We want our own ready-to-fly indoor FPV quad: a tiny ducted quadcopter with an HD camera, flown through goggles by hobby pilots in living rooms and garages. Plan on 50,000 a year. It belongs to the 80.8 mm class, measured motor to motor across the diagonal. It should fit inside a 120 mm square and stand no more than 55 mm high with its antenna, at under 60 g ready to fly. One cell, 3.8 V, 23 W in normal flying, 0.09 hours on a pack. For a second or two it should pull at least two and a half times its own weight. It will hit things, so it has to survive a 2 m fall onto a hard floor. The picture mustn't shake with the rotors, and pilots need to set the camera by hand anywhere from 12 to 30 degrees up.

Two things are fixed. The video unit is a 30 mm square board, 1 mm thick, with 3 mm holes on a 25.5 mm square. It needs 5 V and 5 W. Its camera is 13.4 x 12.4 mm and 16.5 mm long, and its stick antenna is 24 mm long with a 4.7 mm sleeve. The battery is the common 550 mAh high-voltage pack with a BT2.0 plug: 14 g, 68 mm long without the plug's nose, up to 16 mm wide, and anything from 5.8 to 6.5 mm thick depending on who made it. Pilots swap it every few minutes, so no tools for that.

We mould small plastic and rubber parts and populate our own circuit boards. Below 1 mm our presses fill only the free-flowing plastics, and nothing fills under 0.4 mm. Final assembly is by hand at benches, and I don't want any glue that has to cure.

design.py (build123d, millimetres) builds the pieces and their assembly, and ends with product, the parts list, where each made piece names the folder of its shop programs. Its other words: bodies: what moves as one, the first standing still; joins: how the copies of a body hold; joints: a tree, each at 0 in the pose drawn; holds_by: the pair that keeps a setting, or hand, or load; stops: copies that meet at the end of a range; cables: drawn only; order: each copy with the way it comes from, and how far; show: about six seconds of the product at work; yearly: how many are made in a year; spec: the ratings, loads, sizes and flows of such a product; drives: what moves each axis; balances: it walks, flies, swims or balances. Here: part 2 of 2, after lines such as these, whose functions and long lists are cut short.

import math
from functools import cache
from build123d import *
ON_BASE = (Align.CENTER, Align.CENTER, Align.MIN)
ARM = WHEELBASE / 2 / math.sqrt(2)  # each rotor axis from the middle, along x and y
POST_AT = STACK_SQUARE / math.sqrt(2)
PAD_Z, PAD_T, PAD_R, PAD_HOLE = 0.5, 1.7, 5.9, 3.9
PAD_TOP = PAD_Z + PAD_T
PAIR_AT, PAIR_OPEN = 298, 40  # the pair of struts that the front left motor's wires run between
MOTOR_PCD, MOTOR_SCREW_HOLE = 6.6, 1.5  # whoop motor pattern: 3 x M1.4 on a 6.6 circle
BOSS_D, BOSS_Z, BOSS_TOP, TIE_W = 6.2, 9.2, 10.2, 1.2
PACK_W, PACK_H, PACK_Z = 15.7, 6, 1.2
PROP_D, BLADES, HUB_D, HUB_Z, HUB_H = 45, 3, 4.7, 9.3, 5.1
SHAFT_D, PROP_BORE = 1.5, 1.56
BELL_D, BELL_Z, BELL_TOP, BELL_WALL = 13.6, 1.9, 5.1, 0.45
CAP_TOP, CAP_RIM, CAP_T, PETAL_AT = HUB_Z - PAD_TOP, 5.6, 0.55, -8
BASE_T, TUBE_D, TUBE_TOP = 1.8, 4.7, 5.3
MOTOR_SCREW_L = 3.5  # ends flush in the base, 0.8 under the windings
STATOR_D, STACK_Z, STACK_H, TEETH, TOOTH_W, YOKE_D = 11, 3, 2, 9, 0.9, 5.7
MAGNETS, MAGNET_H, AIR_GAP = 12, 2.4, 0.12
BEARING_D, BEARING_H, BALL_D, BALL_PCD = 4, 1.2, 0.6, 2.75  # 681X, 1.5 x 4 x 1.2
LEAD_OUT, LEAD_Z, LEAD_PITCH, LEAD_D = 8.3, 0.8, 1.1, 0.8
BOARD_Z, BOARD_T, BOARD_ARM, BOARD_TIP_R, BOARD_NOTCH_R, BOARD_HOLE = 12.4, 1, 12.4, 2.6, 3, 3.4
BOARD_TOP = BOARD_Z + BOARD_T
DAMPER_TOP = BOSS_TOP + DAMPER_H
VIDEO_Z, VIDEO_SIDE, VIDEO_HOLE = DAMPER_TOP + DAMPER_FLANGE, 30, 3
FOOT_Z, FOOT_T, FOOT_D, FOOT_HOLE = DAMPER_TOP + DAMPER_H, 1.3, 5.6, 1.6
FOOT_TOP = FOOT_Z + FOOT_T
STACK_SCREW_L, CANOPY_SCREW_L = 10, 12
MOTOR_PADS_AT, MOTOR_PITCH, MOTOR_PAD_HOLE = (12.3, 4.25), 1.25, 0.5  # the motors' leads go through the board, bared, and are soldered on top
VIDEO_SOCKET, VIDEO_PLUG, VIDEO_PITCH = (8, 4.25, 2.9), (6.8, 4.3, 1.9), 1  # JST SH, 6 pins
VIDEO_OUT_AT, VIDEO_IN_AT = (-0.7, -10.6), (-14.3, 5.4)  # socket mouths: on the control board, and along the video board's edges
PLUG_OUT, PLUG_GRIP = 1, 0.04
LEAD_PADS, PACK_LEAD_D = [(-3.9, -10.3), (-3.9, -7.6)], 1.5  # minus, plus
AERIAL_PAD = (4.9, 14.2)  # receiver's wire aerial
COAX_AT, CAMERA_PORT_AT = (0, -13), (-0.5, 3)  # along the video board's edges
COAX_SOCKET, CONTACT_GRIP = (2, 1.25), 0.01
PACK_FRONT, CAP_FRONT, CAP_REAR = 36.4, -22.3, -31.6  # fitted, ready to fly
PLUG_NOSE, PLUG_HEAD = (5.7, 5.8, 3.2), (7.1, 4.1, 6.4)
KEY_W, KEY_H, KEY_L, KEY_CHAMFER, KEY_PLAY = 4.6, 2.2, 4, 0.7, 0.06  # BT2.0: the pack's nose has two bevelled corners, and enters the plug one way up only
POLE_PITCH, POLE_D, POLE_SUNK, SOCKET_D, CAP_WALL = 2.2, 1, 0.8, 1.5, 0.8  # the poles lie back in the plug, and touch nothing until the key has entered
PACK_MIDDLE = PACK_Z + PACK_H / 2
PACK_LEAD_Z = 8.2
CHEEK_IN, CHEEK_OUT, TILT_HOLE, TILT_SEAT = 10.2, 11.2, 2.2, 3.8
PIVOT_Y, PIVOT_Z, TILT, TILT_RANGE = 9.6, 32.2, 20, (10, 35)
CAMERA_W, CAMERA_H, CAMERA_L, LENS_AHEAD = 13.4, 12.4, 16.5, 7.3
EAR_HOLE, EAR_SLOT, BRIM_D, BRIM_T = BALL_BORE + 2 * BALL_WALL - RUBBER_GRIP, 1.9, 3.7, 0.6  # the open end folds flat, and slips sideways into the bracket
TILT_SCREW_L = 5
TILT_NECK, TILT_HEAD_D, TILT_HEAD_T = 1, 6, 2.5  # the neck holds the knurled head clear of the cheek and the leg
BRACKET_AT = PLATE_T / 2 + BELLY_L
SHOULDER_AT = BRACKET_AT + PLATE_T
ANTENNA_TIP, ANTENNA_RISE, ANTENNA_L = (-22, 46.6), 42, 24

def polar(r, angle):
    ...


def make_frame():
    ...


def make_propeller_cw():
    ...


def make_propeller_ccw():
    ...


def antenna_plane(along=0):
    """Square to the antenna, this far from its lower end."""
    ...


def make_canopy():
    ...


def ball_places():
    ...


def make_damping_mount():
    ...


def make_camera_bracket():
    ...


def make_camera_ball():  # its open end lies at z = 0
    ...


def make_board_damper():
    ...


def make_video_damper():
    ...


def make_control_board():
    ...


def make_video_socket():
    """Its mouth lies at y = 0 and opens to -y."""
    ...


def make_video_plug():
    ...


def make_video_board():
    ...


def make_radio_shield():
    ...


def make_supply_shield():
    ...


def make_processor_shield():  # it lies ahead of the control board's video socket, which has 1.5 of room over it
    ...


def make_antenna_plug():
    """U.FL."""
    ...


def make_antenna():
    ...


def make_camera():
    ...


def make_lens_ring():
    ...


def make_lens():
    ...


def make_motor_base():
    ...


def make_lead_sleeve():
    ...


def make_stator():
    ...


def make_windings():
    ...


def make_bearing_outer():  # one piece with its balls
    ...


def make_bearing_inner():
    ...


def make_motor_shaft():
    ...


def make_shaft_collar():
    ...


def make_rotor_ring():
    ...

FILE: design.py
@cache
def make_magnet():
    with BuildPart() as magnet:
        with BuildSketch(Plane.XZ):
            with Locations((STATOR_D / 2 + AIR_GAP, BELL_TOP - MAGNET_H)):
                Rectangle(BELL_D / 2 - BELL_WALL - STATOR_D / 2 - AIR_GAP, MAGNET_H, align=Align.MIN)
        revolve(axis=Axis.Z, revolution_arc=360 / MAGNETS - 5)
    return magnet.part


@cache
def make_bell_cap():
    rim, seat = BELL_D / 2, HUB_D / 2 - 0.2
    petal = [(1.6, -1.7), (4.2, -1.9), (6.6, -1), (6.6, 1), (4.2, 1.9), (1.6, 1.7)]

    def dome(lift):
        with BuildPart() as body:
            with BuildSketch(Plane.XZ):
                with BuildLine():
                    Polyline((seat, CAP_TOP + lift), (0, CAP_TOP + lift), (0, BELL_TOP), (rim, BELL_TOP), (rim, CAP_RIM + lift))
                    SagittaArc((seat, CAP_TOP + lift), (rim, CAP_RIM + lift), 0.3)
                make_face()
            revolve(axis=Axis.Z)
        return body.part

    with BuildPart() as cap:
        with BuildSketch(Plane.XY.offset(BELL_TOP)) as petals:  # three raised petals
            with PolarLocations(0, 3):
                Polygon(*petal, align=None)
            fillet([v for v in petals.vertices() if math.hypot(v.X, v.Y) > 4], 0.8)
        extrude(amount=CAP_TOP)
        add(dome(0), mode=Mode.INTERSECT)
        add(dome(-0.25))
        with BuildSketch(Plane.XZ):  # hollow over the windings, with a hub down to the upper bearing
            Polygon((1.1, BELL_TOP), (rim - 1, BELL_TOP), (rim - 1.4, CAP_RIM - 0.1), (seat, CAP_TOP - CAP_T - 0.35), (1.6, CAP_TOP - CAP_T - 0.35), (1.1, TUBE_TOP + 0.2), align=None)
        revolve(axis=Axis.Z, mode=Mode.SUBTRACT)
        Cylinder(1.2, 2 * TUBE_TOP, mode=Mode.SUBTRACT)
        with BuildSketch(Plane.XY.offset(BELL_TOP)) as windows:
            with PolarLocations(0, 3):
                Polygon((2.5, -1.1), (4.2, -1.2), (5.7, -0.6), (5.7, 0.6), (4.2, 1.2), (2.5, 1.1), align=None)
            with PolarLocations(0, 3, 60):
                Polygon((2.6, 0), (5.2, -2.6), (5.7, 0), (5.2, 2.6), align=None)
            fillet(windows.vertices(), 0.4)
        extrude(amount=CAP_TOP, mode=Mode.SUBTRACT)
        Cylinder(SHAFT_D / 2, 4 * CAP_TOP, mode=Mode.SUBTRACT)
    return cap.part


# ================================================================ Pack, plug and screws, bought
POLES = [Pos(side * POLE_PITCH / 2, 0, PACK_MIDDLE) for side in (-1, 1)]  # minus, plus
PLUG_FACE = Plane.XZ.shift_origin((0, 0, PACK_MIDDLE)).offset(-CAP_REAR)


@cache
def make_pack():
    with BuildPart() as cell:
        with BuildSketch(Plane.XZ.offset(-PACK_FRONT)):
            with Locations((0, PACK_MIDDLE)):
                RectangleRounded(PACK_W, PACK_H, 0.7)
        extrude(amount=PACK_FRONT - CAP_FRONT)
        chamfer(cell.edges().group_by(Axis.Y)[-1], 0.3)
    return cell.part


def key_section(play=0):
    """BT2.0's outline, about the poles' middle."""
    with BuildSketch() as key:
        Rectangle(KEY_W + play, KEY_H + play)
        chamfer(key.vertices().group_by(Axis.Y)[-1], KEY_CHAMFER)
    return key.sketch


@cache
def make_pack_socket():  # BT2.0: a slit sleeve, with its tab on the cell
    mouth = CAP_REAR - KEY_L + 0.2
    with BuildPart() as socket:
        with BuildSketch(Plane.XZ.offset(-mouth)):
            Circle(SOCKET_D / 2)
            Circle((POLE_D - CONTACT_GRIP) / 2, mode=Mode.SUBTRACT)
        extrude(amount=mouth - CAP_REAR - CAP_WALL - 0.5)
        with Locations((0, mouth, 0)):
            Box(0.2, KEY_L, 2 * SOCKET_D, mode=Mode.SUBTRACT)
        with Locations((0, CAP_REAR + CAP_WALL, 0)):
            Box(SOCKET_D - 0.2, CAP_FRONT - CAP_REAR - CAP_WALL, 0.4, align=(Align.CENTER, Align.MIN, Align.CENTER))
    return socket.part


@cache
def make_pack_cap():
    with BuildPart() as cap:
        with BuildSketch(Plane.XZ.offset(-CAP_FRONT)):
            with Locations((0, PACK_MIDDLE)):
                RectangleRounded(PACK_W + 0.2, PACK_H + 0.2, 0.3)
        extrude(amount=CAP_FRONT - CAP_REAR)
        with BuildSketch(PLUG_FACE):  # the keyed nose
            add(key_section())
        extrude(amount=KEY_L)
        chamfer(cap.edges().group_by(Axis.Y)[0], 0.1)
        with BuildSketch(Plane.XZ.offset(-CAP_FRONT)):  # hollow round the cell's tabs
            with Locations((0, PACK_MIDDLE)):
                Rectangle(PACK_W - 2 * CAP_WALL, PACK_H - 2 * CAP_WALL)
        extrude(amount=CAP_FRONT - CAP_REAR - CAP_WALL, mode=Mode.SUBTRACT)
        with BuildSketch(PLUG_FACE):
            with GridLocations(POLE_PITCH, 1, 2, 1):
                Circle(SOCKET_D / 2)
        extrude(amount=KEY_L, both=True, mode=Mode.SUBTRACT)
    return cap.part


@cache
def make_plug_pole():  # BT2.0: a pin, with a lug that the lead is soldered to
    with BuildPart() as pole:
        with BuildSketch(Plane.XZ.offset(POLE_SUNK - CAP_REAR)):
            Circle(POLE_D / 2)
        extrude(amount=PLUG_NOSE[1] - POLE_SUNK + 1)
        chamfer(pole.edges().group_by(Axis.Y)[-1], 0.2)
        with Locations((0, CAP_REAR - PLUG_NOSE[1], -POLE_D)):
            Box(PACK_LEAD_D + 0.1, 1, PACK_LEAD_Z + PACK_LEAD_D / 2 - PACK_MIDDLE + POLE_D, align=(Align.CENTER, Align.MAX, Align.MIN))
    return pole.part


@cache
def make_pack_plug():
    with BuildPart() as plug:
        with Locations((0, CAP_REAR - PLUG_NOSE[1] / 2, PACK_MIDDLE)):
            Box(*PLUG_NOSE)
        with Locations((0, CAP_REAR - PLUG_NOSE[1] - PLUG_HEAD[1] / 2, PACK_LEAD_Z + 1.1 - PLUG_HEAD[2] / 2)):
            Box(*PLUG_HEAD)
        chamfer(plug.edges().group_by(Axis.Y)[0], 0.3)
        with BuildSketch(PLUG_FACE):  # the keyed pocket
            add(key_section(KEY_PLAY))
        extrude(amount=KEY_L + 0.2, mode=Mode.SUBTRACT)
        with Locations(*POLES):
            add(make_plug_pole(), mode=Mode.SUBTRACT)
    return plug.part


def cross_recess(span, width):
    with BuildSketch() as cross:
        SlotOverall(span, width)
        SlotOverall(span, width, rotation=90)
    return cross.sketch


@cache
def make_motor_screw():
    with BuildPart() as screw:
        Cylinder(1.1, PAD_Z, align=ON_BASE)
        chamfer(screw.edges().group_by(Axis.Z)[-1], 0.1)
        Cylinder(0.7, MOTOR_SCREW_L, align=(Align.CENTER, Align.CENTER, Align.MAX))
        extrude(Plane.XY.offset(PAD_Z) * cross_recess(1.4, 0.35), amount=-0.4, mode=Mode.SUBTRACT)
    return screw.part


def washer_head_screw(length):
    with BuildPart() as screw:
        Cylinder(1.35, 0.9, align=ON_BASE)
        fillet(screw.edges().group_by(Axis.Z)[-1], 0.35)
        Cylinder(1.8, 0.3, align=ON_BASE)
        Cylinder(0.7, length, align=(Align.CENTER, Align.CENTER, Align.MAX))
        chamfer(screw.edges().group_by(Axis.Z)[0], 0.3)
        extrude(Plane.XY.offset(0.9) * cross_recess(1.8, 0.45), amount=-0.7, mode=Mode.SUBTRACT)
    return screw.part


@cache
def make_stack_screw():
    return washer_head_screw(STACK_SCREW_L)


@cache
def make_canopy_screw():
    return washer_head_screw(CANOPY_SCREW_L)


@cache
def make_tilt_screw():
    with BuildPart() as screw:
        Cylinder(1.75, TILT_NECK, align=ON_BASE)
        Cylinder(1, TILT_SCREW_L, align=(Align.CENTER, Align.CENTER, Align.MAX))
        chamfer(screw.edges().group_by(Axis.Z)[0], 0.2)
        with BuildSketch(Plane.XY.offset(TILT_NECK)):  # knurled for bare fingers
            Circle(TILT_HEAD_D / 2)
            with PolarLocations(TILT_HEAD_D / 2, 16):
                Circle(0.3, mode=Mode.SUBTRACT)
        extrude(amount=TILT_HEAD_T)
        with BuildSketch(Plane.XY.offset(TILT_NECK + TILT_HEAD_T)):  # for the key that forms the thread at the bench
            RegularPolygon(0.65, 6, major_radius=False)
        extrude(amount=-1.5, mode=Mode.SUBTRACT)
    return screw.part


# ================================================================ Places
CORNERS = {"front left": (-1, 1), "front right": (1, 1), "rear right": (1, -1), "rear left": (-1, -1)}


def heading(side, end, angle):
    """An angle of the front left corner, mirrored to another corner."""
    x, y = polar(1, angle)
    return math.degrees(math.atan2(y * end, -x * side))


def corner_places(z, angle):
    return [Location((side * ARM, end * ARM, z), heading(side, end, angle)) for side, end in CORNERS.values()]


MOTORS, BELLS, HUBS = corner_places(PAD_TOP, PAIR_AT), corner_places(PAD_TOP, PETAL_AT), corner_places(HUB_Z, 170)  # turned so that the front propellers' blades pass the thumb screws on their way down
BEARINGS = [motor * Pos(Z=z) for motor in MOTORS for z in (0, TUBE_TOP - BEARING_H)]
POSTS = [Pos(*polar(POST_AT, angle)) for angle in (90, 180, 270, 0)]
VIDEO = Location((0, 0, VIDEO_Z), 45)
VIDEO_OUT, VIDEO_IN = Location((*VIDEO_OUT_AT, BOARD_TOP), -90), VIDEO * Location((*VIDEO_IN_AT, BOARD_T), -90)
CAMERA = Pos(0, PIVOT_Y, PIVOT_Z) * Rot(90 + TILT, 0, 0)
ANTENNA = antenna_plane().location

if __name__ == "__main__":
    assembly = Compound(children=[
        Pos() * make_frame(),  # Frame-1
        *[at * make_motor_base() for at in MOTORS],  # Motor base
        *[at * make_lead_sleeve() for at in MOTORS],  # Lead sleeve
        *[at * make_stator() for at in MOTORS],  # Stator
        *[at * make_windings() for at in MOTORS],  # Windings
        *[at * make_bearing_outer() for at in BEARINGS],  # Bearing outer ring
        *[at * make_bearing_inner() for at in BEARINGS],  # Bearing inner ring
        *[at * make_motor_shaft() for at in BELLS],  # Motor shaft
        *[at * make_shaft_collar() for at in BELLS],  # Shaft collar
        *[at * make_bell_cap() for at in BELLS],  # Bell cap
        *[at * make_rotor_ring() for at in BELLS],  # Rotor ring
        *[at * pole * make_magnet() for at in BELLS for pole in PolarLocations(0, MAGNETS)],  # Magnet
        *[at * hole * Pos(Z=-PAD_T) * Rot(180, 0, 0) * make_motor_screw() for at in MOTORS for hole in PolarLocations(MOTOR_PCD / 2, 3, 60)],  # Motor screw
        *[at * make_propeller_cw() for at in HUBS[0::2]],  # Propeller CW
        *[at * make_propeller_ccw() for at in HUBS[1::2]],  # Propeller CCW
        Pos(Z=BOARD_Z) * make_control_board(),  # Control board-1
        *[at * Pos(Z=BOSS_TOP) * make_board_damper() for at in POSTS],  # Board damper
        VIDEO_OUT * make_video_socket(),  # Video socket-1
        *[at * make_video_plug() for at in (VIDEO_OUT, VIDEO_IN)],  # Video plug
        VIDEO * make_video_board(),  # Video board-1
        VIDEO_IN * make_video_socket(),  # Video board socket-1
        VIDEO * Pos(6.7, -8, BOARD_T) * make_radio_shield(),  # Radio shield-1
        VIDEO * Pos(-11.3, -4.6, BOARD_T) * make_supply_shield(),  # Supply shield-1
        VIDEO * Pos(3.2, 3.2) * Rot(180, 0, 0) * make_processor_shield(),  # Processor shield-1
        VIDEO * Pos(*COAX_AT, BOARD_T) * make_antenna_plug(),  # Antenna plug-1
        *[at * Pos(Z=DAMPER_TOP) * make_video_damper() for at in POSTS],  # Video damper
        POSTS[0] * Pos(Z=FOOT_Z) * make_stack_screw(),  # Stack screw-1
        *[at * Pos(Z=FOOT_TOP) * make_canopy_screw() for at in POSTS[1:]],  # Canopy screw
        Pos() * make_canopy(),  # Canopy-1
        ANTENNA * make_antenna(),  # Antenna-1
        CAMERA * make_damping_mount(),  # Damping mount-1
        CAMERA * Pos(Z=BRACKET_AT) * make_camera_bracket(),  # Camera bracket-1
        *[CAMERA * at * Pos(Z=SHOULDER_AT + BRIM_T) * Rot(180, 0, 0) * make_camera_ball() for at in ball_places()],  # Camera ball
        CAMERA * make_camera(),  # Camera-1
        CAMERA * make_lens_ring(),  # Lens ring-1
        CAMERA * make_lens(),  # Lens-1
        *[Pos(side * CHEEK_OUT, PIVOT_Y, PIVOT_Z) * Rot(0, 90 * side, 0) * make_tilt_screw() for side in (-1, 1)],  # Tilt screw
        Pos() * make_pack(),  # Pack-1
        Pos() * make_pack_cap(),  # Pack cap-1
        *[at * make_pack_socket() for at in POLES],  # Pack socket
        Pos() * make_pack_plug(),  # Pack plug-1
        *[at * make_plug_pole() for at in POLES],  # Plug pole
    ])


# ================================================================ Wiring
def waypoint(place, point, way, body="frame"):
    """A point of a cable and its direction there, both given in the coordinates of a place."""
    start, ahead = (place * Pos(point)).position, (place * Pos(Vector(point) + Vector(way).normalized())).position
    return [body, [round(v, 2) for v in start], [round(v, 2) for v in ahead - start]]


def motor_wires():
    """Soldered through the board."""
    for (side, end), motor in zip(CORNERS.values(), MOTORS):
        for k in (-1, 0, 1):
            across = k * LEAD_PITCH * side * end
            pad = (side * (MOTOR_PADS_AT[0] + k * MOTOR_PITCH), end * MOTOR_PADS_AT[1], BOARD_Z)
            yield {"d": LEAD_D, "finish": "black rubber", "through": [
                waypoint(motor, (LEAD_OUT, across, LEAD_Z), (1, 0, 0)),
                waypoint(Pos(), (pad[0] + side * 1.5, pad[1] + end * (3.75 - 0.5 * k), 3.4), (-side * 0.45, -end * 0.9, 0.15)),
                waypoint(Pos(), (pad[0], pad[1] + end * 0.45, 7.2), (0, 0, 1)),
                waypoint(Pos(), pad, (0, 0, 1))]}


def pack_wires():
    """Soldered through the board. Their bow over the pack, 5 mm of slack to draw the plug"""
    blue = [((-0.9, -12), (0.8, -0.6, -0.2)), ((0.1, -16.8), (-0.4, -0.9, 0)), ((-3.5, -21.4), (-0.2, -1, 0)), ((-3, -25.5), (0.15, -1, 0))]
    white = [((0.2, -8.7), (1, -0.3, 0)), ((3.2, -15.4), (0, -1, 0)), ((1.6, -21.4), (-0.2, -1, 0)), ((0.2, -26.5), (0, -1, 0))]
    for pad, finish, pole, ways in zip(LEAD_PADS, ("#1f4fa8 plastic", "white plastic"), POLES, (blue, white)):
        yield {"d": PACK_LEAD_D, "finish": finish, "through": [
            waypoint(Pos(), (*pad, BOARD_Z), (0, 0, -1)),
            *[waypoint(Pos(), (*at, PACK_LEAD_Z), way) for at, way in ways],
            waypoint(Pos(), (pole.position.X, CAP_REAR - PLUG_NOSE[1], PACK_LEAD_Z), (0, -1, 0))]}


def video_wires():
    middle = VIDEO_SOCKET[2] / 2
    for k in range(6):
        pin = (k - 2.5) * VIDEO_PITCH
        yield {"d": 0.5, "finish": "black rubber", "through": [
            waypoint(VIDEO_OUT, (pin, -PLUG_OUT, middle), (0, -1, 0)),
            waypoint(VIDEO_IN, (pin + 4, 3.4 - 0.7 * pin, -3.4), (-1, -0.4, 0.05)),
            waypoint(VIDEO_IN, (pin, -PLUG_OUT, -2.7), (0, -1, 0.05)),
            waypoint(VIDEO_IN, (pin, -PLUG_OUT - 2.1, -0.6), (0, 0, 1)),
            waypoint(VIDEO_IN, (pin, -PLUG_OUT, middle), (0, 1, 0))]}


def aerial_and_camera_leads():
    yield {"d": 0.8, "finish": "black rubber", "through": [
        waypoint(ANTENNA, (0, 0, 0), (0, 0, -1)),
        waypoint(Pos(), (1.2, -2.4, 25.5), (0.3, -0.15, -1)),
        waypoint(VIDEO, (COAX_AT[0], COAX_AT[1] + 2.4, BOARD_T + 1.1), (0, -1, 0))]}
    yield {"d": 0.9, "finish": "black rubber", "through": [  # a loop, so that the camera tilts and the canopy lifts off
        waypoint(CAMERA, (-4.5, 1.5, CAMERA_L - LENS_AHEAD), (0, 0, 1), "camera"),
        waypoint(Pos(), (-5.1, -5.5, 25.4), (0.3, -0.7, -0.6)),
        waypoint(Pos(), (0, -7.5, 23.2), (1, 0, 0.2)),
        waypoint(Pos(), (7.3, -2.2, 24.4), (0.1, 0.9, -0.3)),
        waypoint(VIDEO, (CAMERA_PORT_AT[0] + 0.85, CAMERA_PORT_AT[1] - 0.85, BOARD_T + 0.9), (-1, 1, 0))]}
    yield {"d": 0.4, "finish": "black rubber", "through": [  # a quarter wave at 2.4 GHz, 31 of solid wire: it leaves the stack at once and stands upright inside the right cheek
        waypoint(Pos(), (*AERIAL_PAD, BOARD_TOP), (0, 0, 1)),
        waypoint(Pos(), (7.4, 15.5, 17), (0.5, 0.15, 0.85)),
        waypoint(Pos(), (8.8, 14.6, 26), (0, -0.15, 1)),
        waypoint(Pos(), (8.7, 13.1, 35), (-0.05, -0.2, 1)),
        waypoint(Pos(), (7.4, 10.4, 42), (-0.4, -0.5, 1))]}


# ================================================================ Product
MOTOR = "brushless outrunner motor 1102, 22000 KV, 3.8 V 5 A, 12 A peak, shaft 1.5"
VIDEO_UNIT = "digital HD video transmitter module, 5.8 GHz, 5 V 5 W"
CAMERA_UNIT = "HD camera module, half-inch sensor, with coaxial lead"
PACK = "lithium polymer flight battery 1S LiHV 3.8 V 550 mAh 75C, BT2.0"
PLUG = "BT2.0 battery plug, 2 poles, keyed, 15 A, angled"
UP, DOWN = [0, 0, 1], [0, 0, -1]
BACK = [0, *polar(1, 180 + TILT)]  # behind the camera


def copies(name, count, group=0):
    """The names of one group of copies of a piece."""
    return [f"{name}-{group * count + k + 1}" for k in range(count)]


def fixed_parts(k):
    return [f"{name}-{k + 1}" for name in ("Motor base", "Lead sleeve", "Stator", "Windings")] + copies("Bearing outer ring", 2, k)


def turning_parts(k):
    return [f"{name}-{k + 1}" for name in ("Bell cap", "Motor shaft", "Shaft collar", "Rotor ring")] + copies("Bearing inner ring", 2, k) + copies("Magnet", MAGNETS, k)


def thread(d, pitch, length):
    return [{"male": True, "d": d, "pitch": pitch, "from": [0, 0, 0], "to": [0, 0, -length]}]


PROPELLERS = ["Propeller CW-1", "Propeller CCW-1", "Propeller CW-2", "Propeller CCW-2"]
CAMERA_PARTS = ["Camera-1", "Lens ring-1", "Lens-1"]
VIDEO_PARTS = ["Video board-1", "Video board socket-1", "Radio shield-1", "Supply shield-1", "Processor shield-1"]

product = {
    "name": "Ducted FPV quadcopter, 80.8 mm",
    "yearly": 50000,
    "pieces": {
        "Frame": {"folder": "frame", "material": "PP", "finish": "#6c6c6a plastic"},
        "Canopy": {"folder": "canopy", "material": "PP", "finish": "white plastic"},
        "Propeller CW": {"folder": "propeller_cw", "material": "PA6", "finish": "white plastic"},
        "Propeller CCW": {"folder": "propeller_ccw", "material": "PA6", "finish": "white plastic"},
        "Damping mount": {"folder": "damping_mount", "material": "PA6", "finish": "black plastic"},
        "Camera bracket": {"folder": "camera_bracket", "material": "PA6", "finish": "black plastic"},
        "Camera ball": {"folder": "camera_ball", "material": "silicone", "finish": "black rubber"},
        "Board damper": {"folder": "board_damper", "material": "silicone", "finish": "#b9b9b9 plastic"},
        "Video damper": {"folder": "video_damper", "material": "silicone", "finish": "#b9b9b9 plastic"},
        "Control board": {"folder": "control_board", "material": "FR4", "finish": "black plastic"},
        "Motor base": {"bought": MOTOR, "material": "aluminium", "finish": "black anodised", "grams": 0.25,
                       "threads": [{"male": False, "d": 1.4, "pitch": 0.3, "from": [*polar(MOTOR_PCD / 2, a), 0], "to": [*polar(MOTOR_PCD / 2, a), BASE_T]} for a in (60, 180, 300)]},
        "Lead sleeve": {"bought": MOTOR, "material": "PVC", "finish": "black plastic", "grams": 0.2},  # weighed with the three leads
        "Stator": {"bought": MOTOR, "material": "silicon steel", "finish": "dark grey paint", "grams": 0.59},
        "Windings": {"bought": MOTOR, "material": "copper", "finish": "copper", "grams": 0.4},
        "Bearing outer ring": {"bought": MOTOR, "material": "bearing steel", "finish": "steel", "grams": 0.05},
        "Bearing inner ring": {"bought": MOTOR, "material": "bearing steel", "finish": "steel", "grams": 0.02},
        "Motor shaft": {"bought": MOTOR, "material": "stainless steel", "finish": "steel", "grams": 0.18},
        "Shaft collar": {"bought": MOTOR, "material": "steel", "finish": "chrome", "grams": 0.03},
        "Bell cap": {"bought": MOTOR, "material": "aluminium", "finish": "#3f9bd8 paint", "grams": 0.18},
        "Rotor ring": {"bought": MOTOR, "material": "steel", "finish": "chrome", "grams": 0.46},
        "Magnet": {"bought": MOTOR, "material": "neodymium", "finish": "nickel", "grams": 0.034},
        "Video socket": {"bought": "JST SH socket, 6 pins, 1.0 pitch, side entry", "material": "PA6", "finish": "white plastic", "grams": 0.1},
        "Video plug": {"bought": "JST SH plug, 6 pins, 1.0 pitch", "material": "PA6", "finish": "white plastic", "grams": 0.1},
        "Video board": {"bought": VIDEO_UNIT, "material": "FR4", "finish": "black plastic", "grams": 3.1},
        "Video board socket": {"bought": VIDEO_UNIT, "material": "PA6", "finish": "black plastic", "grams": 0.1},
        "Radio shield": {"bought": VIDEO_UNIT, "material": "nickel silver", "finish": "nickel", "grams": 0.4},
        "Supply shield": {"bought": VIDEO_UNIT, "material": "nickel silver", "finish": "nickel", "grams": 0.4},
        "Processor shield": {"bought": VIDEO_UNIT, "material": "nickel silver", "finish": "nickel", "grams": 1.1},
        "Antenna plug": {"bought": "U.FL coaxial plug, on the antenna's lead", "material": "brass", "finish": "gold", "grams": 0.05},
        "Antenna": {"bought": "sleeve dipole antenna, 5.8 GHz", "material": "brass in PVC", "finish": "black plastic", "grams": 0.7},
        "Camera": {"bought": CAMERA_UNIT, "material": "PC", "finish": "black plastic", "grams": 3},
        "Lens ring": {"bought": CAMERA_UNIT, "material": "aluminium", "finish": "steel", "grams": 0.03},
        "Lens": {"bought": CAMERA_UNIT, "material": "glass", "finish": "#1d2733 plastic", "grams": 0.07},
        "Pack": {"bought": PACK, "material": "pouch cell", "finish": "#f0862a plastic", "grams": 12.8},
        "Pack cap": {"bought": PACK, "material": "ABS", "finish": "#2b2b2b plastic", "grams": 1},
        "Pack socket": {"bought": PACK, "material": "brass", "finish": "gold", "grams": 0.1},
        "Pack plug": {"bought": PLUG, "material": "PA6", "finish": "white plastic", "grams": 0.2},
        "Plug pole": {"bought": PLUG, "material": "brass", "finish": "gold", "grams": 0.11},
        "Motor screw": {"bought": f"cross-recess screw M1.4 x {MOTOR_SCREW_L}, low head, with thread-locking patch", "material": "steel", "finish": "blackened steel", "grams": 0.05, "threads": thread(1.4, 0.3, MOTOR_SCREW_L)},
        "Stack screw": {"bought": f"cross-recess tapping screw M1.4 x {STACK_SCREW_L}, washer head", "material": "steel", "finish": "nickel", "grams": 0.14, "threads": thread(1.4, -0.45, STACK_SCREW_L)},
        "Canopy screw": {"bought": f"cross-recess tapping screw M1.4 x {CANOPY_SCREW_L}, washer head", "material": "steel", "finish": "nickel", "grams": 0.16, "threads": thread(1.4, -0.45, CANOPY_SCREW_L)},
        "Tilt screw": {"bought": f"knurled thumb screw M2 x {TILT_SCREW_L}, head {TILT_HEAD_D} across, with neck and hexagon socket", "material": "aluminium", "finish": "black anodised", "grams": 0.24, "threads": thread(2, -0.4, TILT_SCREW_L)},
    },
    "bodies": {
        "frame": ["Frame-1"],
        **{f"{corner} rotor": [*turning_parts(k), PROPELLERS[k]] for k, corner in enumerate(CORNERS)},
        "camera": ["Damping mount-1", "Camera bracket-1", *copies("Camera ball", 4), *CAMERA_PARTS, *copies("Tilt screw", 2)],
    },
    "joins": [
        *[[propeller, f"Motor shaft-{k + 1}", "press"] for k, propeller in enumerate(PROPELLERS)],
        ["Video socket-1", "Control board-1", "solder"],
        ["Video plug-1", "Video socket-1", "press"],
        ["Video plug-2", "Video board socket-1", "press"],
        ["Antenna plug-1", "Video board-1", "press"],  # it clicks into a groove of its socket
        ["Antenna-1", "Canopy-1", "press"],
        ["Camera-1", "Camera bracket-1", "snap"],
        ["Pack-1", "Frame-1", "press"],  # it slides in by hand, and the sprung bridge presses it onto the straps
        ["Pack cap-1", "Pack-1", "glue"],
        *[[socket, "Pack-1", "solder"] for socket in copies("Pack socket", 2)],
        *[[pole, socket, "press"] for pole, socket in zip(copies("Plug pole", 2), copies("Pack socket", 2))],
    ],
    "joints": [
        *[{"name": f"{corner} rotor", "type": "hinge", "on": "frame", "moves": f"{corner} rotor", "at": [side * ARM, end * ARM, PAD_TOP + TUBE_TOP / 2], "axis": [0, 0, side * end]}
          for corner, (side, end) in CORNERS.items()],
        {"name": "camera tilt", "type": "hinge", "on": "frame", "moves": "camera", "at": [0, PIVOT_Y, PIVOT_Z], "axis": [1, 0, 0], "range": [angle - TILT for angle in TILT_RANGE],
         "holds_by": ["Damping mount-1", "Canopy-1"]},  # slacken both tilt screws, set, tighten: they clamp the cheeks to the trunnions
    ],
    "stops": [{"joint": "camera tilt", "at": angle - TILT, "between": ["Damping mount-1", "Canopy-1"]} for angle in TILT_RANGE],
    # 0.43 mN m/A: rated at 5 A (estimated), peak at the controller's 12 A. The speed is the motor's 48,000 rpm at light load; with these blades it hovers at about 17,000,
    # and gives 0.4 N at 31,000 and 6 A, so that the four lift three times the craft's weight
    "drives": [{"joint": f"{corner} rotor", "by": [f"Motor base-{k + 1}", f"Bell cap-{k + 1}"], "rated": 0.0021, "peak": 0.005, "speed": 288000, "brake": False} for k, corner in enumerate(CORNERS)],
    "balances": True,
    # Rails and what hangs on them
    #   VBAT  pack, 3.8 V (4.35 full), 6 A in a hover, 24 A for seconds at full throttle, through the BT2.0 plug and the blue and white leads to J1
    #         -> four speed controllers (U11 to U14, three half bridges each) -> J11 to J14 -> three black wires to each motor
    #         Shunt R1 and amplifier U9 give U1 the pack's current. It cuts the throttle back above 24 A, and to the plug's 15 A after two seconds:
    #         12 A is the peak of one controller, never of all four. The copper that they share is sized for 18 A without a pause
    #   +5V   step-up converter U4 (3 A, proof against a short) -> J2 -> six-wire cable -> video board -> camera lead, antenna lead
    #   LOGIC through diodes from +5V (D1), the service socket (D2) or the pack (D3), 0.25 A -> U5 and U6
    #   +3V3  regulator U5, 1 A -> flight processor U1, log memory U3, receiver U7 and U8 with its wire aerial, U9
    #   +3V3G regulator U6, 0.2 A -> inertial sensor U2
    # There are no encoders, brakes or stop button: the controllers read the back-EMF, and stop on a stall, on disarm, on loss of signal, or when the plug is pulled.
    # The pack has no protection chip, and no fuse yet: the plus lead needs one at the plug before any flight. The plug is keyed, and U1 watches the pack's voltage and warns the pilot. It is charged off the craft;
    # the service socket feeds neither it nor the video unit.
    "cables": [*motor_wires(), *pack_wires(), *video_wires(), *aerial_and_camera_leads()],

    "order": [
        {"put": ["Frame-1"]},
        *[{"put": fixed_parts(k) + turning_parts(k), "from": UP, "travel": 20} for k in range(4)],
        {"put": copies("Motor screw", 12), "from": DOWN, "travel": 8},  # to 0.015 N m, which the pad bears; the patch locks them
        {"group": "controller", "steps": [
            {"put": ["Control board-1"]},
            {"put": ["Video socket-1"], "from": UP, "travel": 6},
            {"put": ["Video plug-1"], "from": [-1, 0, 0], "travel": 8},
            {"put": copies("Board damper", 4), "from": UP, "travel": 8}]},
        {"put": ["@controller"], "from": UP, "travel": 15},  # the motors' leads are led up through it, and soldered from above
        {"group": "transmitter", "steps": [
            {"put": VIDEO_PARTS},
            {"put": copies("Video damper", 4), "from": UP, "travel": 8}]},
        {"put": ["@transmitter"], "from": UP, "travel": 15},
        {"put": ["Video plug-2"], "from": [-1, -1, 0], "travel": 70},
        {"put": ["Stack screw-1"], "from": UP, "travel": 14},
        {"group": "eye", "steps": [
            {"put": ["Damping mount-1"]},
            {"put": copies("Camera ball", 4), "from": BACK, "travel": 10},
            {"put": ["Camera bracket-1"], "from": BACK, "travel": 8},  # each ball is bent aside and slipped into its slot
            {"put": CAMERA_PARTS, "from": BACK, "travel": 20}]},
        {"group": "top", "steps": [
            {"put": ["Canopy-1"]},
            {"put": ["@eye"], "from": DOWN, "travel": 28},
            {"put": ["Tilt screw-1"], "from": [-1, 0, 0], "travel": 8},
            {"put": ["Tilt screw-2"], "from": [1, 0, 0], "travel": 8}]},
        {"put": ["@top"], "from": UP, "travel": 20},
        {"put": copies("Canopy screw", 3), "from": UP, "travel": 30},  # driven to a set depth, so that the dampers stay soft; a turn further they bottom. The threads that they form lock them
        {"put": ["Antenna-1"], "from": [0, *polar(1, 180 - ANTENNA_RISE)], "travel": 20},
        {"put": ["Antenna plug-1"], "path": [[0, 0, 2], [55, -55, 0]]},  # it comes through the eye on its lead, ahead of the antenna
        {"put": PROPELLERS, "from": UP, "travel": 12},
        {"put": ["Pack-1", "Pack cap-1", *copies("Pack socket", 2)], "from": [0, -1, 0], "travel": 95},
        {"put": ["Pack plug-1", *copies("Plug pole", 2)], "from": [0, -1, 0], "travel": 25},  # it hangs on its leads from the time the control board goes in
    ],
    "show": [
        {"move": {"camera tilt": TILT_RANGE[0] - TILT}, "seconds": 0.6},
        {"move": {"camera tilt": TILT_RANGE[1] - TILT}, "seconds": 1},
        {"move": {"camera tilt": 0}, "seconds": 0.6},
        {"move": {f"{corner} rotor": 360 for corner in CORNERS}, "seconds": 1.3, "steady": True},
        {"move": {f"{corner} rotor": 2520 for corner in CORNERS}, "seconds": 2.5, "steady": True},
    ],
    "spec": {"grams": 50.9, "volts": 3.8, "watts": 23, "run_hours": 0.09, "size": [109, 109, None]},  # 36.9 g and a pack of 14 g
}
